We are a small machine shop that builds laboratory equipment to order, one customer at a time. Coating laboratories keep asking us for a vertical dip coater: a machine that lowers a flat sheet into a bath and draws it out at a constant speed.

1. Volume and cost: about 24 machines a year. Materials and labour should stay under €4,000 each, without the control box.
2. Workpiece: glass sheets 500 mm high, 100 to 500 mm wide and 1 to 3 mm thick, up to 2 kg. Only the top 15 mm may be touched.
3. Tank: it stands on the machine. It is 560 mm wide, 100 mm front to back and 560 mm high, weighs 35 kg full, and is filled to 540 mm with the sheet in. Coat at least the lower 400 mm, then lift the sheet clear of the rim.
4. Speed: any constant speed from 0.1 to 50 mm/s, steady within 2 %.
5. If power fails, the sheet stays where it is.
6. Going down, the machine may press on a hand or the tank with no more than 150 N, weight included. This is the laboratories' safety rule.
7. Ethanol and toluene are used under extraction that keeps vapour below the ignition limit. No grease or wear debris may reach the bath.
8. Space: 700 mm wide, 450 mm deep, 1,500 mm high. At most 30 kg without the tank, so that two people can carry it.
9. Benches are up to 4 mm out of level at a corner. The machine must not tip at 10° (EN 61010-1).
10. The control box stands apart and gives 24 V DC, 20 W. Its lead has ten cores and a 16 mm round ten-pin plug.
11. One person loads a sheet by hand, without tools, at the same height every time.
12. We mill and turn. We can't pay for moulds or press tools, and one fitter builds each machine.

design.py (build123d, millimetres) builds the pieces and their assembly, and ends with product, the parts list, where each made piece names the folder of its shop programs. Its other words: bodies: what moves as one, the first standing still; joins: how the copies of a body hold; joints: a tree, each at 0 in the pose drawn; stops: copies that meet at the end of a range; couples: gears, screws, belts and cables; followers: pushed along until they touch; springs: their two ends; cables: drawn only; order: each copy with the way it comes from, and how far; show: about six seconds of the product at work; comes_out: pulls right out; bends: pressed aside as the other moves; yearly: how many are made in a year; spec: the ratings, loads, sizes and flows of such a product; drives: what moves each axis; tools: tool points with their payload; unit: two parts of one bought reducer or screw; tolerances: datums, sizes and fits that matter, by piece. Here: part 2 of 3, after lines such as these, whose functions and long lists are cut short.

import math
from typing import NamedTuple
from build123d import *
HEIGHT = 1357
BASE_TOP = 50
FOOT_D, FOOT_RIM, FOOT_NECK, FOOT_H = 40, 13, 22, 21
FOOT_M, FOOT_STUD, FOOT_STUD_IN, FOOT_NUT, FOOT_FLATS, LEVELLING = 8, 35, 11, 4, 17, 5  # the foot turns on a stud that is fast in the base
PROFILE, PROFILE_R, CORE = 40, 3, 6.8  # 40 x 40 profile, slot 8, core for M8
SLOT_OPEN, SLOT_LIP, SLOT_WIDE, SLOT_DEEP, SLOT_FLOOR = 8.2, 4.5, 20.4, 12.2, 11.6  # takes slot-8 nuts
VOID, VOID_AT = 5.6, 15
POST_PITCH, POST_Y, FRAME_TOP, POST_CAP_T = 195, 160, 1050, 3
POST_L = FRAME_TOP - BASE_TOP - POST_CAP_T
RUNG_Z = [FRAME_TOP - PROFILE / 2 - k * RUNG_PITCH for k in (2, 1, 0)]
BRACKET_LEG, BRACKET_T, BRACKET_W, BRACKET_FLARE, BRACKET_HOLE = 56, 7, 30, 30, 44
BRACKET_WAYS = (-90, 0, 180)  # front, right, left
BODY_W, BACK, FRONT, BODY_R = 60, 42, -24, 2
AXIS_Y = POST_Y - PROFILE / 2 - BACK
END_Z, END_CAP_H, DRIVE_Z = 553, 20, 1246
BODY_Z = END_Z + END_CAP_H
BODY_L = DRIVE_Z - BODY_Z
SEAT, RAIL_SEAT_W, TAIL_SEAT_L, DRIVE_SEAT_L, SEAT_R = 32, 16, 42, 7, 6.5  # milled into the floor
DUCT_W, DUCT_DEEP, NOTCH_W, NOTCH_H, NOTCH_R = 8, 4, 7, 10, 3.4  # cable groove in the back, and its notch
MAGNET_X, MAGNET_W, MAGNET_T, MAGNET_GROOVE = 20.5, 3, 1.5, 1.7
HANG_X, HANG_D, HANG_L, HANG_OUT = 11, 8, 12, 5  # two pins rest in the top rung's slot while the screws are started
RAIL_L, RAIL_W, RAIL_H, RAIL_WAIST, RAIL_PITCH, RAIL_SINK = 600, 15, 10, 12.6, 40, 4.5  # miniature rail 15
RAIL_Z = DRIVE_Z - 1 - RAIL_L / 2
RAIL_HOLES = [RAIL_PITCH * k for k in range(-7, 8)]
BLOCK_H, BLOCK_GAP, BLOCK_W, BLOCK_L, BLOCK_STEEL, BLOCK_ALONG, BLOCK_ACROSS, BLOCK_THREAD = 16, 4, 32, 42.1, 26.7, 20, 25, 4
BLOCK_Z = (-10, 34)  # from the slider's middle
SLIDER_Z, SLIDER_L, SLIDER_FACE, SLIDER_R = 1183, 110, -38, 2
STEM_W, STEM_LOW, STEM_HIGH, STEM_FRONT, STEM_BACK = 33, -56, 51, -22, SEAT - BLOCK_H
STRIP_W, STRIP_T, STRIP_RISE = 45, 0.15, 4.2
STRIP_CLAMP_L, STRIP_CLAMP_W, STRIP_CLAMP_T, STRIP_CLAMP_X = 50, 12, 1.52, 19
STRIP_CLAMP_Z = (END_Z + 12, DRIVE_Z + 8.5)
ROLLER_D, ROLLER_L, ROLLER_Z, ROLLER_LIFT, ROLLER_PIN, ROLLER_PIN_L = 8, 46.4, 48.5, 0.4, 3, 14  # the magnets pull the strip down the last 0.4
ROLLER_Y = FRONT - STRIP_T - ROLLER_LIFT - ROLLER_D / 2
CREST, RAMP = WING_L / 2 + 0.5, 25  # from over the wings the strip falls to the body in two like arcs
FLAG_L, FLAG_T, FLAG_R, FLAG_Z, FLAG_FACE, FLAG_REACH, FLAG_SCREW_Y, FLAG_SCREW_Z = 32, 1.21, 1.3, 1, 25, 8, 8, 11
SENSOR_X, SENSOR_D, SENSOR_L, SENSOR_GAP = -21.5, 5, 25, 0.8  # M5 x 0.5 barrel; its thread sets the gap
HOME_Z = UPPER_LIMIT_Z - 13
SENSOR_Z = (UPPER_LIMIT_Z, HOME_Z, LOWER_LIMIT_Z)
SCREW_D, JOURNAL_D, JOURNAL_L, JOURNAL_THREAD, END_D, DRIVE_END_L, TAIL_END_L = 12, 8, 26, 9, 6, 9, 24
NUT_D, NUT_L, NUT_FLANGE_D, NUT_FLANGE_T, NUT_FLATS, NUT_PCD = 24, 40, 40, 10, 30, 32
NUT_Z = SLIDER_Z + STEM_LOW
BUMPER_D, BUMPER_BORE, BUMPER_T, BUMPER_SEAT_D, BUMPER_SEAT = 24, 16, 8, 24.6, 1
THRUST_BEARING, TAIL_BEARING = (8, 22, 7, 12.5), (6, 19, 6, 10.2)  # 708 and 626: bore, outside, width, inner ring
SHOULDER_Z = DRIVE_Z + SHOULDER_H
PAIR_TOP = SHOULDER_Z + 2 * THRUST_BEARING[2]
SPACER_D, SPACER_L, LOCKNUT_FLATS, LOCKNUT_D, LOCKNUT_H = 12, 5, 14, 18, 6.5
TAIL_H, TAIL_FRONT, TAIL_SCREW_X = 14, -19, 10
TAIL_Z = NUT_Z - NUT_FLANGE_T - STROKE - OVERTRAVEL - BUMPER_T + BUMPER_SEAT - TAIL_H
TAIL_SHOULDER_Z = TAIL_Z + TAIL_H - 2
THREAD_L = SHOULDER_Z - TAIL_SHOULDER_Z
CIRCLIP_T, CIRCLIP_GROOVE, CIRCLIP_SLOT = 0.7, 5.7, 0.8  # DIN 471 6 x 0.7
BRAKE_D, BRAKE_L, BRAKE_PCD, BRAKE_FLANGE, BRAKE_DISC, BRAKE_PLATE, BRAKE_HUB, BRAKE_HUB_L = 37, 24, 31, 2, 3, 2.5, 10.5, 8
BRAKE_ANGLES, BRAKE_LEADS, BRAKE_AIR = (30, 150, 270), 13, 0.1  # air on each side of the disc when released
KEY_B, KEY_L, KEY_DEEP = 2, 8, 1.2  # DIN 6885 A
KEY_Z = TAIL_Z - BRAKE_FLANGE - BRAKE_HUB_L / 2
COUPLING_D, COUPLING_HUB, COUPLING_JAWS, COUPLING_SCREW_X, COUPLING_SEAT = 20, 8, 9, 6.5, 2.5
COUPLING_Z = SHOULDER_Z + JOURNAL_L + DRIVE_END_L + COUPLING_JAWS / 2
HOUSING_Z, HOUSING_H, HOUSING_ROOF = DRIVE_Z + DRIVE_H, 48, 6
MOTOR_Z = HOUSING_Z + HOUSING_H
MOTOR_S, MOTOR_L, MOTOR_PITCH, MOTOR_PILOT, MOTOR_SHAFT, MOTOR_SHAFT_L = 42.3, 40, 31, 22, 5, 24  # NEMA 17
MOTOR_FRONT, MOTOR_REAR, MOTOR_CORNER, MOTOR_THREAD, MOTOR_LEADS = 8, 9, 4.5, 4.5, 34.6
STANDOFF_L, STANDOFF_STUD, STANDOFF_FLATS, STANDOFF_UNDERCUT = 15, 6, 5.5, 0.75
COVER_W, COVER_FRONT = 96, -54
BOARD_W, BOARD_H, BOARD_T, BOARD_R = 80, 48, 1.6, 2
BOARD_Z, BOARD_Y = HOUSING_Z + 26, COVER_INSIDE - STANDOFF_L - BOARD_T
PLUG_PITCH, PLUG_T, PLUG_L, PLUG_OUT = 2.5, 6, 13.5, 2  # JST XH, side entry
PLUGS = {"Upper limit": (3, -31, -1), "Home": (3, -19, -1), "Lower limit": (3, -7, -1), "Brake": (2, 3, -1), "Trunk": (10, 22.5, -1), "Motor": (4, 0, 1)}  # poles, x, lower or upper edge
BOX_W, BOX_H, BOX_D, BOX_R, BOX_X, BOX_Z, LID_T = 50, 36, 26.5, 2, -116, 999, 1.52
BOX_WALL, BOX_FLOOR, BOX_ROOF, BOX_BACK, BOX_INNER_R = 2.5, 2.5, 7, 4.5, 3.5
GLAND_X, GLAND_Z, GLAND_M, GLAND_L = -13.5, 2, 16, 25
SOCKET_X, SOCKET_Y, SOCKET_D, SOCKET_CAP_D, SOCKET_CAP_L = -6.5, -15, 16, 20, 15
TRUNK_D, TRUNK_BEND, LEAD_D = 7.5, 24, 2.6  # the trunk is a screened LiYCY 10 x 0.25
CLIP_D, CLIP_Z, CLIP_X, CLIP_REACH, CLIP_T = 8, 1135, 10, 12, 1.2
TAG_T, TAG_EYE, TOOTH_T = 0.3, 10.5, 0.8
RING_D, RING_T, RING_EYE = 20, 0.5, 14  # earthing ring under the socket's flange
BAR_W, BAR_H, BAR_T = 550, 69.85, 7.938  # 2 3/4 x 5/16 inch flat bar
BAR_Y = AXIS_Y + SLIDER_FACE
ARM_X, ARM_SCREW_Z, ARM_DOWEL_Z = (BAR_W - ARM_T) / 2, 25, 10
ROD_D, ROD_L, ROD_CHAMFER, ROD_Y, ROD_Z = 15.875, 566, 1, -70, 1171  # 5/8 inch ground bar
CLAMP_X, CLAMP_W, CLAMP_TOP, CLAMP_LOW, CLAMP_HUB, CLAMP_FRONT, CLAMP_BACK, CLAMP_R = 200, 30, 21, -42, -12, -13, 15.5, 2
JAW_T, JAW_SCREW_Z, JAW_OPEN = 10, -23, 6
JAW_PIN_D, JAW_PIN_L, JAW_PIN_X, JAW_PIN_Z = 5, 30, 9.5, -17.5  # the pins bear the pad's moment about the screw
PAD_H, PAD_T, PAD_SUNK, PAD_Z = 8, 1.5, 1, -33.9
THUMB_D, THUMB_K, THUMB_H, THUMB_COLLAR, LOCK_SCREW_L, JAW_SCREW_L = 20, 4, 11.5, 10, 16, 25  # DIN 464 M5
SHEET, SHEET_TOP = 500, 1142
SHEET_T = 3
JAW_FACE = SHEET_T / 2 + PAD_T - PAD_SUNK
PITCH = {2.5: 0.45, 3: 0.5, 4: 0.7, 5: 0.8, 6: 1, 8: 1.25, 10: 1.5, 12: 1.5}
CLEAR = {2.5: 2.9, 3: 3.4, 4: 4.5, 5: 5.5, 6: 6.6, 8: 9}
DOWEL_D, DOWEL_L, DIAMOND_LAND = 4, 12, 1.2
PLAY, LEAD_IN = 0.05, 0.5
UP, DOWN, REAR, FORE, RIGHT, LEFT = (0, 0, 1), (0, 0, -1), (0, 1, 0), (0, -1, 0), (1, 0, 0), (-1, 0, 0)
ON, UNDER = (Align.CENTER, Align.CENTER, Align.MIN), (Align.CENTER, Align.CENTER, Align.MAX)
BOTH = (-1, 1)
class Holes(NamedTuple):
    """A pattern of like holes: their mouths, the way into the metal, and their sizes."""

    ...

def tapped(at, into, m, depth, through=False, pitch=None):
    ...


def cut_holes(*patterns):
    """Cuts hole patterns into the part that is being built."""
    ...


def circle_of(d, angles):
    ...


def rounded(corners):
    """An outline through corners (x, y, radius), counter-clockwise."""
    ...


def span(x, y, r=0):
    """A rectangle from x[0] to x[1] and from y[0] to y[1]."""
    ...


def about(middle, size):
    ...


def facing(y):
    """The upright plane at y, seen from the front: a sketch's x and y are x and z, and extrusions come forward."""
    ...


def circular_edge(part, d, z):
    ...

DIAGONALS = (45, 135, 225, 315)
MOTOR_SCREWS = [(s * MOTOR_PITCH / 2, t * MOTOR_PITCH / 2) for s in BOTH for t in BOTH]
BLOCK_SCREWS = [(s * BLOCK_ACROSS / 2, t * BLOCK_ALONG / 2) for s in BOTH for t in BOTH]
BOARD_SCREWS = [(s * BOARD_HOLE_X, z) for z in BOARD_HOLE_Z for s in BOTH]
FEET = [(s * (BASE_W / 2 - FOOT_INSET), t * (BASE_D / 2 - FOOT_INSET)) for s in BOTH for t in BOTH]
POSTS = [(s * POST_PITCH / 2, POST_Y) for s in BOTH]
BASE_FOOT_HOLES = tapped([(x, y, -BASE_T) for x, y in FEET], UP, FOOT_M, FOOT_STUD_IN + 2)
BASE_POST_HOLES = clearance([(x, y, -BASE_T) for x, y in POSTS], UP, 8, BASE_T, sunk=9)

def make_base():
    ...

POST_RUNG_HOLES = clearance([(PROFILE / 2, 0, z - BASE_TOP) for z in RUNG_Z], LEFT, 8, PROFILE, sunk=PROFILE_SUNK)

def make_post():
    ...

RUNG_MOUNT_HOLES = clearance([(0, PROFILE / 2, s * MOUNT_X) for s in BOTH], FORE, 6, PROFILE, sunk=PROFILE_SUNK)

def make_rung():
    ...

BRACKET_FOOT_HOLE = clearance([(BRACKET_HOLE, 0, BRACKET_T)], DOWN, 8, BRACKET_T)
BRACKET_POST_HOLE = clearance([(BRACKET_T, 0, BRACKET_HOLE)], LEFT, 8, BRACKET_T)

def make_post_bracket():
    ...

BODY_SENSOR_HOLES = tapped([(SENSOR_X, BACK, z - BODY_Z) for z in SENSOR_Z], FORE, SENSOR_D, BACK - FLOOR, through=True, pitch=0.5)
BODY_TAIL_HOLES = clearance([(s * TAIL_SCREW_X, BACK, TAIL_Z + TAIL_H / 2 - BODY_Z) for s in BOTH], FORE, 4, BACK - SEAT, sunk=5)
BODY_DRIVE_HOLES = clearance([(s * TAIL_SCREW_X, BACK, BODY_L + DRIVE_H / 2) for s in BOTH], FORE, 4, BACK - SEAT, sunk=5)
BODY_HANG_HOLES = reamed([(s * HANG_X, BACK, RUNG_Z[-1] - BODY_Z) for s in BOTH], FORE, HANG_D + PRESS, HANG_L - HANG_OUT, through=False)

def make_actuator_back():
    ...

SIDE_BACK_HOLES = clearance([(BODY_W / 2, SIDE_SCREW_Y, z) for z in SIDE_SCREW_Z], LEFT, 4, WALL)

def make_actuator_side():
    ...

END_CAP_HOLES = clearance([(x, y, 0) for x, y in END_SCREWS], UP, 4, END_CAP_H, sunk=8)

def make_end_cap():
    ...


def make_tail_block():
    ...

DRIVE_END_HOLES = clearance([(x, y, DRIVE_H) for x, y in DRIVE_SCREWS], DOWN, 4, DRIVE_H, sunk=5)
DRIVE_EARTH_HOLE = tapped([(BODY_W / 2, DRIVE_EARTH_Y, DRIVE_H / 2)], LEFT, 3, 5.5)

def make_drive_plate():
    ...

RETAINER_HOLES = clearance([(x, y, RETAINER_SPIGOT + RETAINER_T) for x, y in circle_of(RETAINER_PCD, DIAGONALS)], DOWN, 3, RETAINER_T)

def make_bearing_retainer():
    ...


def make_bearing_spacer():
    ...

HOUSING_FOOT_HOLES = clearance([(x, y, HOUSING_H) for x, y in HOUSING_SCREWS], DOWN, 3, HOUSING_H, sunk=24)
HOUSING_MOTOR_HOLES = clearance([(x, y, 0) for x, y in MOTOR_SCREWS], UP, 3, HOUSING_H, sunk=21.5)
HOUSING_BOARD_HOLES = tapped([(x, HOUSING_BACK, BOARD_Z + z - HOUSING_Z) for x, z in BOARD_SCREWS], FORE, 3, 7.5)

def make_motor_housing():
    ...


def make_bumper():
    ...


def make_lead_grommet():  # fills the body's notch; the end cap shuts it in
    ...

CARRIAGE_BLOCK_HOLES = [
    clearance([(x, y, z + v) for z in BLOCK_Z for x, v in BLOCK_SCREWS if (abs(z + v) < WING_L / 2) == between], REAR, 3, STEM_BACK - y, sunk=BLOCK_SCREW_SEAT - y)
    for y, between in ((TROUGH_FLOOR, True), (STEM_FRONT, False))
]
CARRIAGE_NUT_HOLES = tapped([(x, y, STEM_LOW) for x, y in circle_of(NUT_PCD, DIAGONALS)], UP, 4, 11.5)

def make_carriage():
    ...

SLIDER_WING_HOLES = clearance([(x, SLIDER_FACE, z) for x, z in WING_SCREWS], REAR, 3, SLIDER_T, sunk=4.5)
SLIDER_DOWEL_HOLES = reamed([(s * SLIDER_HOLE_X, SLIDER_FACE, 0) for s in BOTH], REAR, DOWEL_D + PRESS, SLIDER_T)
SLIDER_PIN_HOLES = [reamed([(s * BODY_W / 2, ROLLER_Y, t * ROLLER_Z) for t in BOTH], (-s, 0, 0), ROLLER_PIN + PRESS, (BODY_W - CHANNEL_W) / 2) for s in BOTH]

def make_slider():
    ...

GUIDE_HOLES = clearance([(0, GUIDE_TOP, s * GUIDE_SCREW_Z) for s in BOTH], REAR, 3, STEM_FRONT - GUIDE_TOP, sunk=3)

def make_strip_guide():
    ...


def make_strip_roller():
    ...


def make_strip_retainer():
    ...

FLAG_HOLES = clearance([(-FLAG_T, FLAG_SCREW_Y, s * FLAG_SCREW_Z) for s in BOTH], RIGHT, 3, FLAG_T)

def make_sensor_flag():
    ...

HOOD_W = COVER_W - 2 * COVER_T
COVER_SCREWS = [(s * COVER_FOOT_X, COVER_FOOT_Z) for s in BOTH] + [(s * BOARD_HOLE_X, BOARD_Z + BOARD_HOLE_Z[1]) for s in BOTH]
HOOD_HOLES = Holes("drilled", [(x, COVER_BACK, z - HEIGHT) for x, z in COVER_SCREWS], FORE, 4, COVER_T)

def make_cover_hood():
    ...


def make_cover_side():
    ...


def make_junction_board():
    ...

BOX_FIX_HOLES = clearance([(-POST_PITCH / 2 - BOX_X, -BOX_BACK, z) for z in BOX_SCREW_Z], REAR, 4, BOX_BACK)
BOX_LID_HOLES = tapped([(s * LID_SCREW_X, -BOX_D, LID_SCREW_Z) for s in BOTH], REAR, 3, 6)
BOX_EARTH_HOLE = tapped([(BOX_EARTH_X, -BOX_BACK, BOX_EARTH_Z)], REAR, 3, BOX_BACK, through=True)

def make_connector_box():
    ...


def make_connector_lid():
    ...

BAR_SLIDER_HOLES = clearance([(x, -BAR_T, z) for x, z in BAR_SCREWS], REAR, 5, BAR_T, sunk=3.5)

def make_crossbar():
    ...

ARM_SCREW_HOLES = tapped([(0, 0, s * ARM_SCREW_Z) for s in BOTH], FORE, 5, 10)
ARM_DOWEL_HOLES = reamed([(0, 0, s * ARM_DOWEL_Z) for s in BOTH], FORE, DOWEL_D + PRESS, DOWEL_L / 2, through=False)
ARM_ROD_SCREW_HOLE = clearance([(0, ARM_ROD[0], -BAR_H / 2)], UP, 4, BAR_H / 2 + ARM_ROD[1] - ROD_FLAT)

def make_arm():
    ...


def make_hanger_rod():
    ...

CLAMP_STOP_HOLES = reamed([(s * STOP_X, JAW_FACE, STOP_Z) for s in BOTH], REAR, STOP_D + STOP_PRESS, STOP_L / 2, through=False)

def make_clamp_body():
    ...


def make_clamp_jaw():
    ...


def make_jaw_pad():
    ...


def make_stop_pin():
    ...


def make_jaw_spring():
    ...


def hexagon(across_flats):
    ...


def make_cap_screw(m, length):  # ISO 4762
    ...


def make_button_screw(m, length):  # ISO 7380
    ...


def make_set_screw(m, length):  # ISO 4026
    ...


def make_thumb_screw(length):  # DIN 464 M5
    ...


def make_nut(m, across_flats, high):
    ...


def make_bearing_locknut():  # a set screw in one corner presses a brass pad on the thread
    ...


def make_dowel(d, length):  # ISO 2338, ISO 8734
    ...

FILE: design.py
def make_diamond_pin():  # locating pin; its head, from z = 0, is relieved along x
    with BuildPart() as pin:
        add(make_dowel(DOWEL_D, DOWEL_L))
        for s in BOTH:
            with BuildSketch():
                Polygon((s * 0.3 * DOWEL_D, 0), (0, s * (DOWEL_D / 2 + DIAMOND_LAND / 0.7)), (s * DOWEL_D, s * DOWEL_D), (s * DOWEL_D, -s * DOWEL_D), (0, -s * (DOWEL_D / 2 + DIAMOND_LAND / 0.7)), align=None)
            extrude(amount=DOWEL_L / 2, dir=UP, mode=Mode.SUBTRACT)
    return pin.part


def make_slot_nut(m):  # drop-in nut for slot 8; its shoulders lie on z = 0 and the slot runs along x
    half = [(4.35, -6.4), (6.75, -4), (6.75, 0), (3.9, 0), (3.9, 1.2)]
    with BuildPart() as nut:
        with BuildSketch(Plane.YZ.offset(-8)):
            Polygon(*half, *[(-y, z) for y, z in half[::-1]], align=None)
        extrude(amount=22)
        with Locations((11.65, 0, -5.95)):
            Sphere(1.75)  # the sprung ball
        Hole(m / 2)
    return nut.part


def make_standoff():  # M3 male-female
    with BuildPart() as standoff:
        Cylinder(0.59 * STANDOFF_FLATS, STANDOFF_L, align=ON)
        chamfer(standoff.edges().filter_by(GeomType.CIRCLE), 0.08 * STANDOFF_FLATS)
        extrude(hexagon(STANDOFF_FLATS).rotate(Axis.Z, 30), amount=STANDOFF_L, mode=Mode.INTERSECT)
        with Locations((0, 0, STANDOFF_L)):
            Cylinder(1.5, STANDOFF_STUD, align=UNDER, mode=Mode.SUBTRACT)
        Cylinder(1.5 - 0.65 * PITCH[3], STANDOFF_UNDERCUT, align=UNDER)
        with Locations((0, 0, -STANDOFF_UNDERCUT)):
            Cylinder(1.5, STANDOFF_STUD - STANDOFF_UNDERCUT, align=UNDER)
        chamfer(standoff.edges().group_by(Axis.Z)[0], 0.3)
    return standoff.part


def make_foot():
    with BuildPart() as foot:
        with BuildSketch(Plane.XZ):
            add(rounded([(0, 0, 0), (FOOT_D / 2, 0, 1.5), (FOOT_D / 2, FOOT_RIM, 6), (FOOT_NECK / 2, FOOT_H - 3, 0), (0, FOOT_H - 3, 0)]))
        revolve(axis=Axis.Z)
        extrude(hexagon(FOOT_FLATS), amount=FOOT_H)
        Hole(FOOT_M / 2)
    return foot.part


def make_post_cap():
    with BuildPart() as cap:
        with BuildSketch():
            RectangleRounded(PROFILE, PROFILE, PROFILE_R)
        extrude(amount=POST_CAP_T)
        chamfer(cap.edges().group_by(Axis.Z)[-1], 0.6)
        Cylinder(CORE / 2 - 0.4, 9, align=UNDER)
        with Locations([(0, 0, -z) for z in (1.5, 4, 6.5)]):
            Cone(CORE / 2 - 0.4, CORE / 2 + 0.02, 2, align=UNDER)  # barbs, 7.3 across when free, drawn as fitted
        with Locations([(s * VOID_AT, s * VOID_AT) for s in BOTH]):
            Cylinder(VOID / 2 - 0.1, 5, align=UNDER)  # keep it square
    return cap.part


def rail_section(play):
    w, n, h = RAIL_W / 2 + play, RAIL_WAIST / 2 + play, RAIL_H
    half = [(w, -play), (w, 0.45 * h), (n, 0.58 * h), (n, 0.68 * h), (w, 0.8 * h), (w, 0.95 * h + play), (w - 0.05 * h, h + play)]
    with BuildSketch(Plane.YZ) as section:
        Polygon(*half, *[(-y, z) for y, z in half[::-1]], align=None)
    return section.sketch


def make_rail():
    with BuildPart() as rail:
        extrude(rail_section(0), amount=RAIL_L / 2, both=True)
        chamfer(rail.faces().filter_by(Axis.X).edges(), 0.3)  # leads the blocks on
        with Locations([(x, 0, RAIL_H) for x in RAIL_HOLES]):
            CounterBoreHole(3.5 / 2, 6 / 2, RAIL_SINK)
    return rail.part


def make_guide_block():
    with BuildPart() as block:
        with Locations((0, 0, BLOCK_GAP)):
            Box(BLOCK_STEEL, BLOCK_W, BLOCK_H - BLOCK_GAP, align=ON)
            Box(BLOCK_L, BLOCK_W - 1, BLOCK_H - BLOCK_GAP - 0.6, align=ON)  # end caps with their seals
        extrude(rail_section(0.15), amount=BLOCK_L / 2, both=True, mode=Mode.SUBTRACT)
        with Locations([(v, x, BLOCK_H) for x, v in BLOCK_SCREWS]):
            Hole(1.5, BLOCK_THREAD)
    return block.part


def make_ball_screw():  # its upper shoulder lies on z = 0
    tail = -THREAD_L
    with BuildPart() as screw:
        Cylinder(SCREW_D / 2, THREAD_L, align=UNDER)
        chamfer(screw.edges().filter_by(GeomType.CIRCLE), 0.9)
        Cylinder(JOURNAL_D / 2, JOURNAL_L, align=ON)
        Cylinder(END_D / 2, JOURNAL_L + DRIVE_END_L, align=ON)
        Cylinder(END_D / 2, THREAD_L + TAIL_END_L, align=UNDER)
        chamfer(circular_edge(screw, END_D, JOURNAL_L + DRIVE_END_L) + circular_edge(screw, JOURNAL_D, JOURNAL_L) + circular_edge(screw, END_D, tail - TAIL_END_L), LEAD_IN)
        with BuildSketch(Plane.XY.offset(tail - TAIL_BEARING[2])):
            Circle(END_D)
            Circle(CIRCLIP_GROOVE / 2, mode=Mode.SUBTRACT)
        extrude(amount=-CIRCLIP_SLOT, mode=Mode.SUBTRACT)
        with BuildSketch(facing(KEY_DEEP - END_D / 2)):
            with Locations((0, KEY_Z - SHOULDER_Z)):
                SlotOverall(KEY_L, KEY_B, rotation=90)
        extrude(amount=KEY_B, mode=Mode.SUBTRACT)
    return screw.part


def make_ball_nut():  # the flange's seat lies on z = 0
    with BuildPart() as nut:
        with BuildSketch():
            Circle(NUT_FLANGE_D / 2)
            Rectangle(NUT_FLANGE_D, NUT_FLATS, mode=Mode.INTERSECT)
            with Locations(circle_of(NUT_PCD, (0, 180, *DIAGONALS))):
                Circle(CLEAR[4] / 2, mode=Mode.SUBTRACT)
        extrude(amount=-NUT_FLANGE_T)
        Cylinder((NUT_D - 0.02) / 2, NUT_L - NUT_FLANGE_T, align=ON)
        chamfer(circular_edge(nut, NUT_D - 0.02, NUT_L - NUT_FLANGE_T), 0.8)
        Hole(SCREW_D / 2 + 0.2)
        with Locations(Plane((0, -NUT_FLATS / 2, -NUT_FLANGE_T / 2), z_dir=FORE)):
            Hole(2.5, 7)  # grease port
    return nut.part


def make_inner_ring(bore, outside, width, ring):
    with BuildPart() as inner:
        Cylinder(ring / 2, width, align=ON)
        Hole(bore / 2)
    return inner.part


def make_outer_ring(bore, outside, width, ring):
    with BuildPart() as outer:
        Cylinder(outside / 2, width, align=ON)
        chamfer(outer.edges().filter_by(GeomType.CIRCLE), 0.3)
        Hole(ring / 2 + 0.3)
    return outer.part


def make_circlip():
    inner = CIRCLIP_GROOVE / 2
    with BuildPart() as ring:
        with BuildSketch():
            with Locations((0, 0.26)):
                Circle(inner + 1.04)
            with Locations((0, -3.6)):
                Rectangle(6.3, 3.9)
            Circle(inner + 2.7, mode=Mode.INTERSECT)
            Circle(inner, mode=Mode.SUBTRACT)
            Rectangle(1.5, 8, align=(Align.CENTER, Align.MAX), mode=Mode.SUBTRACT)
            with Locations([(s * 1.95, -3.9) for s in BOTH]):
                Circle(0.6, mode=Mode.SUBTRACT)
        extrude(amount=CIRCLIP_T)
    return ring.part


def make_key():
    with BuildPart() as key:
        with BuildSketch():
            SlotOverall(KEY_L, KEY_B)
        extrude(amount=KEY_B)
    return key.part


def make_brake_body():  # hangs under z = 0: flange, three sleeves, coil body
    coil = BRAKE_FLANGE + BRAKE_DISC + 2 * BRAKE_AIR + BRAKE_PLATE
    with BuildPart() as body:
        Cylinder(BRAKE_D / 2, BRAKE_FLANGE, align=UNDER)
        with Locations((0, 0, -coil)):
            Cylinder(BRAKE_D / 2, BRAKE_L - coil, align=UNDER)
        with Locations(circle_of(BRAKE_PCD, BRAKE_ANGLES)):
            Cylinder(2.5, BRAKE_L, align=UNDER)
            Hole(1.6)
        Hole(BRAKE_HUB / 2 + 0.5)
    return body.part


def make_brake_plate():
    with BuildPart() as plate:
        with BuildSketch(Plane.XY.offset(-BRAKE_FLANGE - BRAKE_DISC - 2 * BRAKE_AIR)):
            Circle(BRAKE_D / 2 - 1)
            Circle(BRAKE_HUB / 2 + 0.5, mode=Mode.SUBTRACT)
            with Locations(circle_of(BRAKE_PCD, BRAKE_ANGLES)):
                Circle(2.7, mode=Mode.SUBTRACT)
        extrude(amount=-BRAKE_PLATE)
    return plate.part


def make_brake_rotor():
    with BuildPart() as rotor:
        with Locations((0, 0, -BRAKE_FLANGE - BRAKE_AIR)):
            Cylinder(BRAKE_PCD / 2 - 3.5, BRAKE_DISC, align=UNDER)
            Cylinder(BRAKE_HUB / 2, BRAKE_HUB_L, align=UNDER)
        Hole(END_D / 2)
        extrude(span(about(0, KEY_B), (-END_D / 2 - 1, 0)), amount=-BRAKE_L, mode=Mode.SUBTRACT)
    return rotor.part


def jaw_sectors(angles, width):
    with BuildSketch() as sectors:
        for a in angles:
            Polygon((0, 0), *circle_of(2 * COUPLING_D, (a - width / 2, a + width / 2)), align=None)
        Circle(COUPLING_D / 2, mode=Mode.INTERSECT)
        Circle(5, mode=Mode.SUBTRACT)
    return sectors.sketch


def make_coupling_hub(bore, side):  # the spider's middle lies on z = 0; side -1 is the lower hub
    face, middle = side * COUPLING_JAWS / 2, side * (COUPLING_JAWS + COUPLING_HUB) / 2
    with BuildPart() as hub:
        with Locations((0, 0, middle)):
            Cylinder(COUPLING_D / 2, COUPLING_HUB)
            Hole(bore / 2)
            Box(COUPLING_D, 1, COUPLING_HUB, align=(Align.MIN, Align.CENTER, Align.CENTER), mode=Mode.SUBTRACT)  # the slit
        extrude(Plane.XY.offset(face) * jaw_sectors((90 + 45 * side, 270 + 45 * side), 44), amount=COUPLING_JAWS - 1, dir=(0, 0, -side))
        cut_holes(Holes("drilled", [(COUPLING_SCREW_X, -COUPLING_D / 2, middle)], REAR, CLEAR[2.5], COUPLING_D / 2, sunk_d=4.8, sunk=COUPLING_D / 2 - COUPLING_SEAT),
                  tapped([(COUPLING_SCREW_X, 0, middle)], REAR, 2.5, COUPLING_D / 2, through=True))
    return hub.part


def make_coupling_spider():
    with BuildPart() as spider:
        with BuildSketch():
            Circle(COUPLING_D / 2)
            add(jaw_sectors(DIAGONALS, 44), mode=Mode.SUBTRACT)
            Circle(3.5, mode=Mode.SUBTRACT)
        extrude(amount=COUPLING_JAWS / 2, both=True)
    return spider.part


def motor_outline():
    with BuildSketch() as outline:
        Rectangle(MOTOR_S, MOTOR_S)
        chamfer(outline.vertices(), MOTOR_CORNER)
    return outline.sketch


def make_motor_caps():  # the flange lies on z = 0 and the shaft points down
    with BuildPart() as caps:
        extrude(motor_outline(), amount=MOTOR_FRONT)
        extrude(Plane.XY.offset(MOTOR_L) * motor_outline(), amount=-MOTOR_REAR)
        Cylinder(MOTOR_PILOT / 2, 2, align=UNDER)
        Hole(MOTOR_SHAFT / 2 + 0.1, MOTOR_FRONT - 1)
        with Locations(MOTOR_SCREWS):
            Hole(1.5, MOTOR_THREAD)
        with Locations([(x, y, MOTOR_L) for x, y in MOTOR_SCREWS]):
            Hole(2.8, 1.2)
    return caps.part


def make_motor_stator():
    with BuildPart() as stator:
        extrude(Plane.XY.offset(MOTOR_FRONT) * motor_outline(), amount=MOTOR_L - MOTOR_FRONT - MOTOR_REAR)
    return stator.part


def make_motor_shaft():
    with BuildPart() as shaft:
        with Locations((0, 0, -MOTOR_SHAFT_L)):
            Cylinder(MOTOR_SHAFT / 2, MOTOR_SHAFT_L + MOTOR_FRONT - 1.2, align=ON)
        chamfer(circular_edge(shaft, MOTOR_SHAFT, -MOTOR_SHAFT_L), 0.3)
        extrude(Plane.XY.offset(-MOTOR_SHAFT_L) * span((-MOTOR_SHAFT, 0.5 - MOTOR_SHAFT / 2), about(0, MOTOR_SHAFT)), amount=15, mode=Mode.SUBTRACT)  # the flat
    return shaft.part


def make_sealing_strip():  # its origin lies on the screw's axis, at the slider's middle
    low, high = STRIP_CLAMP_Z[0] - STRIP_CLAMP_W / 2 - SLIDER_Z, STRIP_CLAMP_Z[1] + STRIP_CLAMP_W / 2 - SLIDER_Z
    with BuildPart() as strip:
        with BuildSketch(Plane.YZ):
            with BuildLine():
                for y in (FRONT, FRONT - STRIP_T):
                    Line((y - STRIP_RISE, -CREST), (y - STRIP_RISE, CREST))
                    for s, end in ((-1, low), (1, high)):
                        middle = (y - STRIP_RISE / 2, s * (CREST + RAMP / 2))
                        TangentArc((y - STRIP_RISE, s * CREST), middle, tangent=(0, s))
                        TangentArc((y, s * (CREST + RAMP)), middle, tangent=(0, -s))
                        Line((y, s * (CREST + RAMP)), (y, end))
                for end in (low, high):
                    Line((FRONT, end), (FRONT - STRIP_T, end))
            make_face()
        extrude(amount=STRIP_W / 2, both=True)
        with BuildSketch(facing(FRONT)):
            with Locations([(s * STRIP_CLAMP_X, end) for s in BOTH for end in (low, high)]):
                SlotCenterToCenter(STRIP_CLAMP_W + 2, CLEAR[3], rotation=90)  # forks, so that its slack can be set
        extrude(amount=STRIP_T, mode=Mode.SUBTRACT)
    return strip.part


def make_magnet_strip():
    with BuildPart() as strip:
        Box(MAGNET_W, MAGNET_T, BODY_L - 1, align=(Align.CENTER, Align.MIN, Align.CENTER))
    return strip.part


def make_sensor():  # its sensing face lies on z = 0
    with BuildPart() as sensor:
        Cylinder(SENSOR_D / 2, SENSOR_L, align=ON)
        chamfer(sensor.edges().filter_by(GeomType.CIRCLE), 0.3)
    return sensor.part


def make_plug(poles):  # header and housing, mated; the wires leave at y = 0
    wide = (poles + 1) * PLUG_PITCH - 0.1
    with BuildPart() as plug:
        extrude(span(about(0, wide), (PLUG_OUT, PLUG_L)), amount=PLUG_T)
        extrude(Plane.XY.offset(0.9) * span(about(0, wide - 0.4), (0, PLUG_OUT)), amount=PLUG_T - 1.8)
        with Locations([(s * (poles - 1) * PLUG_PITCH / 2, PLUG_OUT + 2, PLUG_T) for s in BOTH]):
            Box(1.2, 4, 1.4, mode=Mode.SUBTRACT)  # the keyways
    return plug.part


def make_gland():  # M16 x 1.5, for cables of 4.5 to 10
    with BuildPart() as gland:
        Cylinder(GLAND_M / 2, 8, align=UNDER)
        extrude(hexagon(19), amount=3.5)
        Cylinder(7.6, GLAND_L, align=ON)
        with BuildSketch(Plane.XZ):
            add(rounded([(0, 5.5, 0), (10.6, 5.5, 0), (10.6, GLAND_L, 5), (0, GLAND_L, 0)]))
        revolve(axis=Axis.Z)
        Hole(TRUNK_D / 2 + 0.1)
    return gland.part


def make_socket_shell():  # GX16: the flange seats on z = 0, the plug comes from +z
    with BuildPart() as shell:
        Cylinder(SOCKET_D / 2, 11.5, align=ON)
        Cylinder(SOCKET_D / 2, 7.5, align=UNDER)
        Cylinder(9.5, 2.5, align=UNDER)
        with Locations((0, 0, 1)):
            Cylinder(6.6, 11, align=ON, mode=Mode.SUBTRACT)
            with Locations((0, 6.6)):
                Box(2.2, 1.2, 11, align=ON, mode=Mode.SUBTRACT)  # for the plug's key
        with Locations((0, 0, -12)), Locations([*circle_of(8.6, range(0, 360, 45)), *circle_of(3, (0, 180))]):
            Cylinder(0.5, 21.5, align=ON)  # ten pins with their solder cups
    return shell.part


def make_socket_cap():
    with BuildPart() as cap:
        Cylinder(SOCKET_CAP_D / 2, SOCKET_CAP_L, align=ON)
        chamfer(circular_edge(cap, SOCKET_CAP_D, SOCKET_CAP_L), 1.5)
        Hole(SOCKET_D / 2, 8)
    return cap.part


def make_cable_clip():  # the cable runs along y, the screw lies at +x
    r = CLIP_D / 2 + CLIP_T
    with BuildPart() as clip:
        with BuildSketch(Plane.XZ):
            with Locations((0, r)):
                Circle(r)
            Rectangle(CLIP_REACH + 5, 2 * CLIP_T, align=Align.MIN)
            with Locations((0, r)):
                Circle(CLIP_D / 2, mode=Mode.SUBTRACT)
        extrude(amount=5, both=True)
        with Locations((CLIP_REACH, 0)):
            Hole(2.2)
    return clip.part


def make_tooth_washer():  # DIN 6798 A, M3, as high as it stands under the screw
    with BuildPart() as washer:
        Cylinder(3, TOOTH_T, align=ON)
        Hole(1.6)
        with PolarLocations(3, 9):
            Box(1.4, 0.3, TOOTH_T, align=ON, mode=Mode.SUBTRACT)
    return washer.part


def make_earth_tag():  # its tail runs along x
    with BuildPart() as tag:
        with BuildSketch():
            Circle(2.75)
            SlotCenterPoint((TAG_EYE / 2, 0), (TAG_EYE, 0), 3)
            Circle(1.6, mode=Mode.SUBTRACT)
            with Locations((TAG_EYE, 0)):
                Circle(0.7, mode=Mode.SUBTRACT)
        extrude(amount=TAG_T)
    return tag.part


def make_earth_ring():  # its lug runs along x
    with BuildPart() as ring:
        with BuildSketch():
            Circle(RING_D / 2)
            SlotCenterPoint((RING_EYE / 2, 0), (RING_EYE, 0), 4)
            Circle(SOCKET_D / 2 + 0.1, mode=Mode.SUBTRACT)
            with Locations((RING_EYE, 0)):
                Circle(0.8, mode=Mode.SUBTRACT)
        extrude(amount=RING_T)
    return ring.part


def make_sheet():
    with BuildPart() as sheet:
        Box(SHEET, SHEET_T, SHEET, align=UNDER)
    return sheet.part


# ================================================================ places
def pointing(at, way, x=None):
    """A place at a point, with a piece's z along a way."""
    return Location(Plane(at, x_dir=x, z_dir=way))


def on_axis(z):
    return Pos(0, AXIS_Y, z)


def seats(place, *patterns):
    """Where the heads of screws bear in these holes of a piece at that place."""
    return [place * pointing(Vector(p) + Vector(h.into) * h.sunk, -Vector(h.into)) for h in patterns for p in h.at]


def dowel_place(place, holes, k):
    """A pin that stands half in the kth of two holes, with its x along the line between them."""
    return place * pointing(Vector(holes.at[k]) - Vector(holes.into) * DOWEL_L / 2, holes.into, Vector(holes.at[1]) - Vector(holes.at[0]))


def plug_mouth(name):
    poles, x, edge = PLUGS[name]
    return x, AXIS_Y + BOARD_Y + BOARD_T, BOARD_Z + edge * (BOARD_H / 2 + PLUG_OUT)


def plug_place(name):
    return pointing(plug_mouth(name), REAR, (PLUGS[name][2], 0, 0))


AT_BASE = Pos(0, 0, BASE_TOP)
AT_POSTS = [Pos(x, y, BASE_TOP) * Rot(0, 0, 180 if x < 0 else 0) for x, y in POSTS]
AT_RUNGS = [Pos(0, POST_Y, z) * Rot(0, 90, 0) for z in RUNG_Z]
AT_BRACKETS = [Pos(x, y, BASE_TOP) * Rot(0, 0, a) * Pos(PROFILE / 2, 0, 0) for a in BRACKET_WAYS for x, y in POSTS]
AT_BODY, AT_END, AT_TAIL, AT_DRIVE, AT_HOUSING, AT_MOTOR, AT_SLIDER, AT_COUPLING = map(on_axis, (BODY_Z, END_Z, TAIL_Z, DRIVE_Z, HOUSING_Z, MOTOR_Z, SLIDER_Z, COUPLING_Z))
AT_SIDES = [AT_BODY * Pos(0, 0, BODY_L) * Rot(0, 180, 0), AT_BODY]
AT_FLAG = AT_SLIDER * Pos(-STEM_W / 2, 0, FLAG_Z)
AT_RAIL = pointing((0, AXIS_Y + SEAT, RAIL_Z), FORE, UP)
AT_BOX = Pos(BOX_X, POST_Y - PROFILE / 2, BOX_Z)
AT_SOCKET = AT_BOX * pointing((SOCKET_X, SOCKET_Y, BOX_FLOOR + RING_T - BOX_H / 2), DOWN, RIGHT)
AT_CLIPS = [pointing(at, REAR, RIGHT) for at in ((CLIP_X, AXIS_Y + BACK, CLIP_Z), (-CLIP_REACH, POST_Y + PROFILE / 2, RUNG_Z[-1]))]
AT_EARTHS = [AT_DRIVE * pointing(DRIVE_EARTH_HOLE.at[0], RIGHT, REAR), AT_BOX * pointing(BOX_EARTH_HOLE.at[0], FORE, DOWN)]
AT_BAR = Pos(0, BAR_Y, SLIDER_Z)
AT_ARMS = [AT_BAR * Pos(s * ARM_X, -BAR_T, 0) for s in BOTH]
AT_CLAMPS = [Pos(s * CLAMP_X, ROD_Y, ROD_Z) for s in BOTH]

if __name__ == "__main__":
    post, rung, bracket, arm, bumper = make_post(), make_rung(), make_post_bracket(), make_arm(), make_bumper()
    clamp, jaw, pad, spring, stop_pin, roller = make_clamp_body(), make_clamp_jaw(), make_jaw_pad(), make_jaw_spring(), make_stop_pin(), make_strip_roller()
    m3x6, m3x10, m3x30 = make_button_screw(3, 6), make_cap_screw(3, 10), make_cap_screw(3, 30)
    m4x12, m4x20, m8x18 = make_cap_screw(4, 12), make_cap_screw(4, 20), make_cap_screw(8, 18)
    dowel, diamond_pin, standoff, sensor_plug = make_dowel(DOWEL_D, DOWEL_L), make_diamond_pin(), make_standoff(), make_plug(3)
    assembly = Compound(children=[
        AT_BASE * make_base(),  # Base-1
        *[at * Pos(0, 0, FOOT_STUD - FOOT_STUD_IN) * make_set_screw(FOOT_M, FOOT_STUD) for at in seats(AT_BASE, BASE_FOOT_HOLES)],  # Foot stud
        *[Pos(x, y, FOOT_H) * make_nut(FOOT_M, 13, FOOT_NUT) for x, y in FEET],  # Foot locknut
        *[Pos(x, y) * make_foot() for x, y in FEET],  # Foot
        *[at * post for at in AT_POSTS],  # Post
        *[at * Pos(0, 0, POST_L) * make_post_cap() for at in AT_POSTS],  # Post cap
        *[at * make_cap_screw(8, 30) for at in seats(AT_BASE, BASE_POST_HOLES)],  # Post screw
        *[at * rung for at in AT_RUNGS],  # Rung
        *[at * make_cap_screw(8, 45) for place in AT_POSTS for at in seats(place, POST_RUNG_HOLES)],  # Rung screw
        *[at * bracket for at in AT_BRACKETS],  # Post bracket
        *[at * pointing((-SLOT_LIP, 0, BRACKET_HOLE), RIGHT, DOWN) * make_slot_nut(8) for at in AT_BRACKETS],  # Bracket slot nut
        *[at * m8x18 for place in AT_BRACKETS[:2] for at in seats(place, BRACKET_FOOT_HOLE, BRACKET_POST_HOLE)],  # Front bracket screw
        *[at * m8x18 for place in AT_BRACKETS[2:] for at in seats(place, BRACKET_FOOT_HOLE, BRACKET_POST_HOLE)],  # Side bracket screw
        AT_BODY * make_actuator_back(),  # Actuator back-1
        *[at * make_actuator_side() for at in AT_SIDES],  # Actuator side
        *[at * make_button_screw(4, 12) for place in AT_SIDES for at in seats(place, SIDE_BACK_HOLES)],  # Side screw
        *[at * Pos(0, 0, HANG_OUT - HANG_L) * make_dowel(HANG_D, HANG_L) for at in seats(AT_BODY, BODY_HANG_HOLES)],  # Hanging pin
        *[at * make_cap_screw(6, 35) for place in AT_RUNGS for at in seats(place, RUNG_MOUNT_HOLES)],  # Actuator screw
        AT_RAIL * make_rail(),  # Guide rail-1
        *[AT_RAIL * Pos(x, 0, RAIL_H - RAIL_SINK) * m3x10 for x in RAIL_HOLES],  # Rail screw
        *[AT_RAIL * Pos(SLIDER_Z + z - RAIL_Z, 0, 0) * make_guide_block() for z in BLOCK_Z],  # Guide block
        AT_SLIDER * make_carriage(),  # Carriage-1
        *[at * m3x30 for at in seats(AT_SLIDER, *CARRIAGE_BLOCK_HOLES)],  # Block screw
        on_axis(SHOULDER_Z) * make_ball_screw(),  # Ball screw-1
        on_axis(NUT_Z) * make_ball_nut(),  # Ball nut-1
        *[at * Pos(0, 0, NUT_FLANGE_T) * m4x20 for at in seats(AT_SLIDER, CARRIAGE_NUT_HOLES)],  # Nut screw
        AT_FLAG * make_sensor_flag(),  # Sensor flag-1
        *[at * m3x6 for at in seats(AT_FLAG, FLAG_HOLES)],  # Flag screw
        AT_SLIDER * make_strip_guide(),  # Strip guide-1
        *[at * make_button_screw(3, 8) for at in seats(AT_SLIDER, GUIDE_HOLES)],  # Guide screw
        AT_TAIL * make_tail_block(),  # Tail block-1
        *[at * m4x12 for at in seats(AT_BODY, BODY_TAIL_HOLES)],  # Tail screw
        *[on_axis(z) * bumper for z in (TAIL_Z + TAIL_H - BUMPER_SEAT, DRIVE_Z + BUMPER_SEAT - BUMPER_T)],  # Bumper
        on_axis(TAIL_SHOULDER_Z - TAIL_BEARING[2]) * make_inner_ring(*TAIL_BEARING),  # Tail bearing inner ring-1
        on_axis(TAIL_SHOULDER_Z - TAIL_BEARING[2]) * make_outer_ring(*TAIL_BEARING),  # Tail bearing outer ring-1
        on_axis(TAIL_SHOULDER_Z - TAIL_BEARING[2] - CIRCLIP_T) * make_circlip(),  # Circlip-1
        pointing((0, AXIS_Y + KEY_DEEP - END_D / 2, KEY_Z), FORE, UP) * make_key(),  # Brake key-1
        AT_TAIL * make_brake_body(),  # Brake body-1
        AT_TAIL * make_brake_plate(),  # Brake armature-1
        AT_TAIL * make_brake_rotor(),  # Brake rotor-1
        *[AT_TAIL * pointing((x, y, -BRAKE_L), DOWN) * m3x30 for x, y in circle_of(BRAKE_PCD, BRAKE_ANGLES)],  # Brake screw
        AT_BODY * pointing((0, BACK - DUCT_DEEP, 0), FORE, RIGHT) * make_lead_grommet(),  # Lead grommet-1
        AT_END * make_end_cap(),  # End cap-1
        *[at * m4x20 for at in seats(AT_END, END_CAP_HOLES)],  # End cap screw
        AT_DRIVE * make_drive_plate(),  # Drive plate-1
        *[at * m4x20 for at in seats(AT_DRIVE, DRIVE_END_HOLES)],  # Drive plate screw
        *[at * m4x12 for at in seats(AT_BODY, BODY_DRIVE_HOLES)],  # Ledge screw
        *[on_axis(SHOULDER_Z + k * THRUST_BEARING[2]) * make_inner_ring(*THRUST_BEARING) for k in (0, 1)],  # Thrust bearing inner ring
        *[on_axis(SHOULDER_Z + k * THRUST_BEARING[2]) * make_outer_ring(*THRUST_BEARING) for k in (0, 1)],  # Thrust bearing outer ring
        on_axis(PAIR_TOP) * make_bearing_retainer(),  # Bearing retainer-1
        *[at * m3x10 for at in seats(on_axis(PAIR_TOP), RETAINER_HOLES)],  # Retainer screw
        on_axis(PAIR_TOP) * make_bearing_spacer(),  # Bearing spacer-1
        on_axis(PAIR_TOP + SPACER_L) * make_bearing_locknut(),  # Bearing locknut-1
        AT_COUPLING * make_coupling_hub(END_D, -1),  # Coupling lower hub-1
        AT_COUPLING * make_coupling_spider(),  # Coupling spider-1
        AT_COUPLING * make_coupling_hub(MOTOR_SHAFT, 1),  # Coupling upper hub-1
        *[AT_COUPLING * pointing((COUPLING_SCREW_X, -COUPLING_SEAT, s * (COUPLING_JAWS + COUPLING_HUB) / 2), FORE) * make_cap_screw(2.5, 8) for s in BOTH],  # Coupling screw
        AT_HOUSING * make_motor_housing(),  # Motor housing-1
        *[at * m3x30 for at in seats(AT_HOUSING, HOUSING_FOOT_HOLES)],  # Housing screw
        AT_MOTOR * make_motor_caps(),  # Motor caps-1
        AT_MOTOR * make_motor_stator(),  # Motor stator-1
        AT_MOTOR * make_motor_shaft(),  # Motor shaft-1
        *[at * m3x30 for at in seats(AT_HOUSING, HOUSING_MOTOR_HOLES)],  # Motor screw

        *[AT_BODY * Pos(s * MAGNET_X, FRONT + MAGNET_GROOVE - MAGNET_T, BODY_L / 2) * make_magnet_strip() for s in BOTH],  # Magnet strip
        AT_SLIDER * make_sealing_strip(),  # Sealing strip-1
        *[pointing((0, AXIS_Y + FRONT - STRIP_T, z), FORE, RIGHT) * make_strip_retainer() for z in STRIP_CLAMP_Z],  # Strip retainer
        *[pointing((s * STRIP_CLAMP_X, AXIS_Y + FRONT - STRIP_T - STRIP_CLAMP_T, z), FORE) * m3x6 for z in STRIP_CLAMP_Z for s in BOTH],  # Strip screw
        AT_SLIDER * make_slider(),  # Slider-1
        *[AT_SLIDER * pointing((0, ROLLER_Y, s * ROLLER_Z), RIGHT) * roller for s in BOTH],  # Strip roller
        *[AT_SLIDER * pointing(p, h.into) * make_dowel(ROLLER_PIN, ROLLER_PIN_L) for h in SLIDER_PIN_HOLES for p in h.at],  # Roller pin
        *[at * make_cap_screw(3, 8) for at in seats(AT_SLIDER, SLIDER_WING_HOLES)],  # Slider screw
        *[pointing((SENSOR_X, AXIS_Y + FLAG_FACE + SENSOR_GAP, z), REAR) * make_sensor() for z in SENSOR_Z[::2]],  # Limit sensor
        pointing((SENSOR_X, AXIS_Y + FLAG_FACE + SENSOR_GAP, HOME_Z), REAR) * make_sensor(),  # Home sensor-1
        *[at * make_nut(SENSOR_D, 8, 2.5) for at in seats(AT_BODY, BODY_SENSOR_HOLES)],  # Sensor nut
        *[at * standoff for at in seats(AT_HOUSING, HOUSING_BOARD_HOLES)],  # Board standoff
        pointing((0, AXIS_Y + BOARD_Y, BOARD_Z), REAR, LEFT) * make_junction_board(),  # Junction board-1
        *[pointing((x, AXIS_Y + BOARD_Y + BOARD_T, BOARD_Z + z), REAR) * m3x6 for x, z in BOARD_SCREWS[:2]],  # Board screw
        *[plug_place(name) * sensor_plug for name in ("Upper limit", "Home", "Lower limit")],  # Sensor connector
        plug_place("Brake") * make_plug(2),  # Brake connector-1
        plug_place("Trunk") * make_plug(10),  # Trunk connector-1
        plug_place("Motor") * make_plug(4),  # Motor connector-1
        *[pointing((x, AXIS_Y + BACK, z), REAR) * standoff for x, z in COVER_SCREWS],  # Cover standoff
        on_axis(HEIGHT) * make_cover_hood(),  # Motor cover hood-1
        *[on_axis(HEIGHT) * pointing((x, 0, 0), RIGHT, REAR) * make_cover_side() for x in (-COVER_W / 2, HOOD_W / 2)],  # Motor cover side
        *[at * m3x6 for at in seats(on_axis(HEIGHT), HOOD_HOLES)],  # Cover screw
        AT_CLIPS[1] * Pos(CLIP_REACH, 0, -SLOT_LIP) * make_slot_nut(4),  # Clip slot nut-1
        *[at * make_cable_clip() for at in AT_CLIPS],  # Cable clip
        *[at * Pos(CLIP_REACH, 0, 2 * CLIP_T) * make_button_screw(4, 12) for at in AT_CLIPS],  # Clip screw
        AT_BOX * make_connector_box(),  # Connector box-1
        *[AT_BOX * pointing((x, SLOT_LIP, z), FORE, (0, 0, s)) * make_slot_nut(4) for s, (x, y, z) in zip(BOTH, BOX_FIX_HOLES.at)],  # Box slot nut
        *[at * make_cap_screw(4, 14) for at in seats(AT_BOX, BOX_FIX_HOLES)],  # Box screw
        AT_BOX * pointing((GLAND_X, 0, GLAND_Z), REAR) * make_gland(),  # Cable gland-1
        AT_SOCKET * make_earth_ring(),  # Earth ring-1
        AT_SOCKET * make_socket_shell(),  # Control socket-1
        AT_SOCKET * Pos(0, 0, RING_T + BOX_FLOOR) * make_nut(SOCKET_D, 18, 2),  # Socket nut-1
        AT_SOCKET * Pos(0, 0, RING_T + BOX_FLOOR + 2) * make_socket_cap(),  # Socket cap-1
        *[at * make_tooth_washer() for at in AT_EARTHS],  # Earth washer
        *[at * Pos(0, 0, TOOTH_T) * make_earth_tag() for at in AT_EARTHS],  # Earth tag
        *[at * Pos(0, 0, TOOTH_T + TAG_T) * make_cap_screw(3, 5) for at in AT_EARTHS],  # Earth screw
        AT_BOX * pointing((0, -BOX_D, 0), FORE, RIGHT) * make_connector_lid(),  # Connector lid-1
        *[at * Pos(0, 0, LID_T) * m3x6 for at in seats(AT_BOX, BOX_LID_HOLES)],  # Lid screw
        dowel_place(AT_SLIDER, SLIDER_DOWEL_HOLES, 0) * dowel,  # Crossbar dowel-1
        dowel_place(AT_SLIDER, SLIDER_DOWEL_HOLES, 1) * diamond_pin,  # Crossbar diamond pin-1
        AT_BAR * make_crossbar(),  # Crossbar-1
        *[at * make_cap_screw(5, 12) for at in seats(AT_BAR, BAR_SLIDER_HOLES)],  # Crossbar screw
        *[at * arm for at in AT_ARMS],  # Arm
        *[dowel_place(at, ARM_DOWEL_HOLES, 0) * dowel for at in AT_ARMS],  # Arm dowel
        *[dowel_place(at, ARM_DOWEL_HOLES, 1) * diamond_pin for at in AT_ARMS],  # Arm diamond pin
        *[at * Pos(0, 0, BAR_T) * make_cap_screw(5, 16) for place in AT_ARMS for at in seats(place, ARM_SCREW_HOLES)],  # Arm screw
        pointing((0, ROD_Y, ROD_Z), RIGHT, REAR) * make_hanger_rod(),  # Hanger rod-1
        *[at * make_button_screw(4, 25) for place in AT_ARMS for at in seats(place, ARM_ROD_SCREW_HOLE)],  # Rod screw
        *[at * clamp for at in AT_CLAMPS],  # Clamp body
        *[at * Pos(0, 0, ROD_D / 2 + LOCK_SCREW_L) * make_thumb_screw(LOCK_SCREW_L) for at in AT_CLAMPS],  # Lock screw
        *[at * pointing((s * JAW_PIN_X, CLAMP_BACK, JAW_PIN_Z), FORE) * make_dowel(JAW_PIN_D, JAW_PIN_L) for at in AT_CLAMPS for s in BOTH],  # Jaw pin
        *[at * stop_pin for place in AT_CLAMPS for at in seats(place, CLAMP_STOP_HOLES)],  # Stop pin
        *[at * Pos(0, -JAW_FACE, 0) * jaw for at in AT_CLAMPS],  # Clamp jaw
        *[at * pointing((0, -s * SHEET_T / 2, PAD_Z), (s, 0, 0), UP) * pad for at in AT_CLAMPS for s in BOTH],  # Jaw pad
        *[at * pointing((0, JAW_FACE, JAW_SCREW_Z), FORE) * spring for at in AT_CLAMPS],  # Jaw spring
        *[at * pointing((0, -JAW_FACE - JAW_T, JAW_SCREW_Z), FORE) * make_thumb_screw(JAW_SCREW_L) for at in AT_CLAMPS],  # Jaw screw
        Pos(0, ROD_Y, SHEET_TOP) * make_sheet(),  # Glass sheet-1
    ])


# ================================================================ product
def copies(name, *numbers):
    """copies("Pin", 3) gives Pin-1 to Pin-3; copies("Pin", 2, 4) gives Pin-2 to Pin-4."""
    return [f"{name}-{k}" for k in range(1 if len(numbers) == 1 else numbers[0], numbers[-1] + 1)]


def made(name, material, finish, **more):
    return {name: {"folder": name.lower().replace(" ", "_"), "material": material, "finish": finish, **more}}


def bought(what, material, finish, grams, **more):
    return {"bought": what, "material": material, "finish": finish, "grams": grams, **more}


def standard(what, finish="stainless steel"):
    return {"bought": what, "finish": finish}


def locked(what, finish="blackened steel"):
    return standard(what + ", thread lock", finish)


def thread(male, d, start, end, pitch=None):
    return {"male": male, "d": d, "pitch": pitch or PITCH[d], "from": start, "to": end}


def put(what, way, travel):
    return {"put": [what] if isinstance(what, str) else what, "from": way, "travel": travel}


def group(name, first, *steps):
    return {"group": name, "steps": [{"put": [first]}, *steps]}


ALUMINIUM, EXTRUDED, SHEET_ALUMINIUM, STAINLESS = "aluminium 6061-T6", "aluminium 6063-T6", "aluminium 5052-H32", "stainless steel 304"
BLACK, GREY, PALE = "#111113 anodised aluminium", "#77787c anodised aluminium", "#cfcfcd anodised aluminium"
WHITE, BLACKENED, BRUSHED = "#d6d6d6 paint", "blackened steel", "#77787c brushed stainless steel"
RAIL = "profile rail and carriage miniature 15, standard, 600 long, two blocks, 4.61 kN"
BALL_SCREW = "ball screw and nut 12 x 5, thread 647 long, ends machined, 6.6 kN"
BRAKE = "spring-applied brake 0.24 N m, 24 V, 5 W, bore 6, 37 x 24, flange"
COUPLING = "jaw coupling 20 x 25, clamp hubs, bores 5 and 6, 5 N m"
MOTOR = "NEMA stepper motor 17, 42 x 40, D shaft 5, 0.42 N m, 1.7 A"
TAIL = "sealed ball bearing 626-2RS, 6 x 19 x 6"  # its seals keep the screw's grease off the brake
THRUST = "angular contact ball bearing 708, 8 x 22 x 7, sealed, matched pair"
SOCKET = "GX16 panel socket, 10 pins, 3 A, 24 V DC power inlet and signals"
SENSOR_THREAD = [thread(True, SENSOR_D, [0, 0, 0], [0, 0, SENSOR_L], 0.5)]
STANDOFF = bought("male-female hexagon standoff M3 x 15 + 6, 5.5 across flats, brass", "brass", "brass", 3.34,
                  threads=[thread(True, 3, [0, 0, -STANDOFF_UNDERCUT], [0, 0, -STANDOFF_STUD]), thread(False, 3, [0, 0, STANDOFF_L], [0, 0, STANDOFF_L - STANDOFF_STUD])])


def slot_nut(m, grams):
    return bought(f"T-slot nut for profile, slot 8, M{m}, drop-in with ball, steel", "mild steel", "zinc steel", grams, threads=[thread(False, m, [0, 0, 1.2], [0, 0, -6.4])])


def thumb_screw(length, grams):
    return bought(f"knurled thumb screw M5 x {length}, with collar, head 20 x 11.5, DIN 464", "stainless steel 303", "stainless steel", grams, threads=[thread(True, 5, [0, 0, 0], [0, 0, -length])])


def connector(poles):
    return bought(f"JST XH side-entry header with keyed plug, {poles} poles, 3 A", "PA6", "white plastic", 0.3 * poles)


def coupling_hub(side):
    z = side * (COUPLING_JAWS + COUPLING_HUB) / 2
    return bought(COUPLING, "aluminium", "aluminium", 7, threads=[thread(False, 2.5, [COUPLING_SCREW_X, 0.5, z], [COUPLING_SCREW_X, 7, z])])


PIECES = {
    **made("Base", ALUMINIUM, "aluminium"),
    **made("Post", EXTRUDED, BLACK),
    **made("Rung", EXTRUDED, BLACK),
    **made("Post bracket", ALUMINIUM, BLACK),
    **made("Actuator back", ALUMINIUM, GREY),
    **made("Actuator side", ALUMINIUM, GREY),
    **made("End cap", ALUMINIUM, GREY),
    **made("Tail block", ALUMINIUM, "aluminium"),
    **made("Drive plate", ALUMINIUM, GREY),
    **made("Bearing retainer", "stainless steel 303", "stainless steel"),
    **made("Bearing spacer", "stainless steel 303", "stainless steel"),
    **made("Motor housing", ALUMINIUM, GREY),
    **made("Bumper", "rubber NBR", "black rubber"),
    **made("Lead grommet", "rubber NBR", "black rubber"),
    **made("Carriage", ALUMINIUM, BLACK),
    **made("Slider", ALUMINIUM, BLACK),
    **made("Strip guide", "acetal (POM)", "white plastic"),
    **made("Strip roller", "acetal (POM)", "white plastic"),
    **made("Strip retainer", STAINLESS, BRUSHED),
    **made("Sensor flag", "steel DC01", "zinc steel"),
    **made("Motor cover hood", SHEET_ALUMINIUM, WHITE),
    **made("Motor cover side", SHEET_ALUMINIUM, WHITE),
    **made("Junction board", "FR4", "green"),
    **made("Connector box", ALUMINIUM, PALE),
    **made("Connector lid", SHEET_ALUMINIUM, PALE),
    **made("Crossbar", ALUMINIUM, PALE),
    **made("Arm", ALUMINIUM, PALE),
    **made("Hanger rod", "stainless steel 303", "stainless steel"),
    **made("Clamp body", ALUMINIUM, PALE),
    **made("Clamp jaw", ALUMINIUM, PALE),
    **made("Jaw pad", "rubber FKM", "black rubber"),
    **made("Stop pin", "acetal (POM)", "white plastic"),
    **made("Jaw spring", STAINLESS, "stainless steel"),
    "Foot": bought("tapped levelling foot M8, base 40 x 21, nylon on a steel boss, 120 kg", "PA6", "black plastic", 40, threads=[thread(False, FOOT_M, [0, 0, FOOT_H], [0, 0, 0])]),
    "Foot stud": locked("ISO4026 M8x35"),
    "Foot locknut": standard("ISO4035 M8", BLACKENED),
    "Post cap": bought("end cap for profile 40 x 40, slot 8", "PA6", "black plastic", 6),
    "Post screw": standard("ISO4762 M8x30", BLACKENED),
    "Rung screw": standard("ISO4762 M8x45", BLACKENED),
    "Bracket slot nut": slot_nut(8, 12.6),
    "Front bracket screw": standard("ISO4762 M8x18"),
    "Side bracket screw": standard("ISO4762 M8x18", BLACKENED),
    "Actuator screw": standard("ISO4762 M6x35", BLACKENED),
    "Hanging pin": standard("ISO2338 8x12"),
    "Side screw": locked("ISO7380 M4x12", "stainless steel"),
    "Guide rail": bought(RAIL, "bearing steel", "ground steel", 636),
    "Guide block": bought(RAIL, "bearing steel", "ground steel", 59, threads=[thread(False, 3, [v, x, BLOCK_H], [v, x, BLOCK_H - BLOCK_THREAD]) for x, v in BLOCK_SCREWS]),
    "Ball screw": bought(BALL_SCREW, "bearing steel", "bright steel", 530, threads=[thread(True, JOURNAL_D, [0, 0, JOURNAL_L - JOURNAL_THREAD], [0, 0, JOURNAL_L], 1)]),
    "Ball nut": bought(BALL_SCREW, "bearing steel", "grey steel", 137),
    **dict.fromkeys(("Rail screw", "Retainer screw"), locked("ISO4762 M3x10")),
    **dict.fromkeys(("Block screw", "Brake screw", "Housing screw", "Motor screw"), locked("ISO4762 M3x30")),
    **dict.fromkeys(("Nut screw", "End cap screw", "Drive plate screw"), locked("ISO4762 M4x20")),
    **dict.fromkeys(("Board screw", "Cover screw", "Lid screw"), standard("ISO7380 M3x6")),
    "Flag screw": locked("ISO7380 M3x6", "stainless steel"),
    **dict.fromkeys(("Crossbar dowel", "Arm dowel"), standard("ISO2338 4x12")),
    **dict.fromkeys(("Crossbar diamond pin", "Arm diamond pin"), bought("diamond dowel pin 4 m6 x 12, hardened and ground", "hardened steel", "ground steel", 1)),
    "Slider screw": locked("ISO4762 M3x8"),
    "Strip screw": standard("ISO7380 M3x6", BLACKENED),
    "Guide screw": locked("ISO7380 M3x8", "stainless steel"),
    **dict.fromkeys(("Tail screw", "Ledge screw"), locked("ISO4762 M4x12")),
    "Tail bearing inner ring": bought(TAIL, "bearing steel", "ground steel", 2.4),
    "Tail bearing outer ring": bought(TAIL, "bearing steel", "ground steel", 6),
    "Circlip": bought("shaft circlip DIN 471 6 x 0.7, groove 5.7 x 0.8", "spring steel", "blackened spring steel", 0.14, flexible=True),
    "Brake key": bought("parallel key DIN6885 A 2 x 2 x 8, steel C45", "steel C45", "bright steel", 0.24),
    "Brake body": bought(BRAKE, "mild steel S235", "zinc steel", 110),
    "Brake armature": bought(BRAKE, "mild steel S235", "nitrided grey steel", 16),
    "Brake rotor": bought(BRAKE, "steel hub, disc with linings", "black linings", 8),
    "Thrust bearing inner ring": bought(THRUST, "bearing steel", "ground steel", 4),
    "Thrust bearing outer ring": bought(THRUST, "bearing steel", "ground steel", 8),
    "Bearing locknut": bought("bearing locknut M8 x 1, 14 square x 6.5, with locking set screw", "steel C45", BLACKENED, 7, threads=[thread(False, JOURNAL_D, [0, 0, 0], [0, 0, LOCKNUT_H], 1)]),
    "Coupling lower hub": coupling_hub(-1),
    "Coupling upper hub": coupling_hub(1),
    "Coupling spider": bought(COUPLING, "polyurethane", "red plastic", 2),
    "Coupling screw": locked("ISO4762 M2.5x8"),
    "Motor caps": bought(MOTOR, "die-cast aluminium", "aluminium", 53, threads=[thread(False, 3, [x, y, 0], [x, y, MOTOR_THREAD]) for x, y in MOTOR_SCREWS]),
    "Motor stator": bought(MOTOR, "laminated steel", "black paint", 232),
    "Motor shaft": bought(MOTOR, "stainless steel 303", "ground steel", 4),
    "Magnet strip": bought("bonded ferrite magnet strip 3 x 1.5, cut to length", "bonded ferrite", "black rubber", 11),
    "Sealing strip": bought("sealing band 45 x 0.15, magnetic stainless spring steel, cut to length and notched", "stainless spring steel", BRUSHED, 37, flexible=True),
    "Roller pin": standard("ISO2338 3x14"),
    "Limit sensor": bought("inductive proximity sensor M5 x 0.5, 24 V, 1.5 mm, NPN normally closed", "stainless steel", "stainless steel", 3, threads=SENSOR_THREAD),
    "Home sensor": bought("inductive proximity sensor M5 x 0.5, 24 V, 1.5 mm, NPN normally open", "stainless steel", "stainless steel", 3, threads=SENSOR_THREAD),
    "Sensor nut": standard("ISO4035 M5x0.5"),
    "Board standoff": STANDOFF,
    "Cover standoff": STANDOFF,
    "Sensor connector": connector(3),
    "Brake connector": connector(2),
    "Trunk connector": connector(10),
    "Motor connector": connector(4),
    "Cable clip": bought("nylon P-clip 8 mm, 10 wide, M4, black", "PA6", "black plastic", 0.75, flexible=True),
    "Clip screw": standard("ISO7380 M4x12"),
    "Clip slot nut": slot_nut(4, 14.7),
    "Earth washer": bought("serrated lock washer DIN 6798 A M3", "stainless spring steel", "stainless steel", 0.05),
    "Earth tag": bought("solder tag M3, straight", "brass, tinned", "tinned", 0.105),
    "Earth ring": bought("earthing ring with solder lug for a 16 mm panel socket", "brass, tinned", "tinned", 0.55),
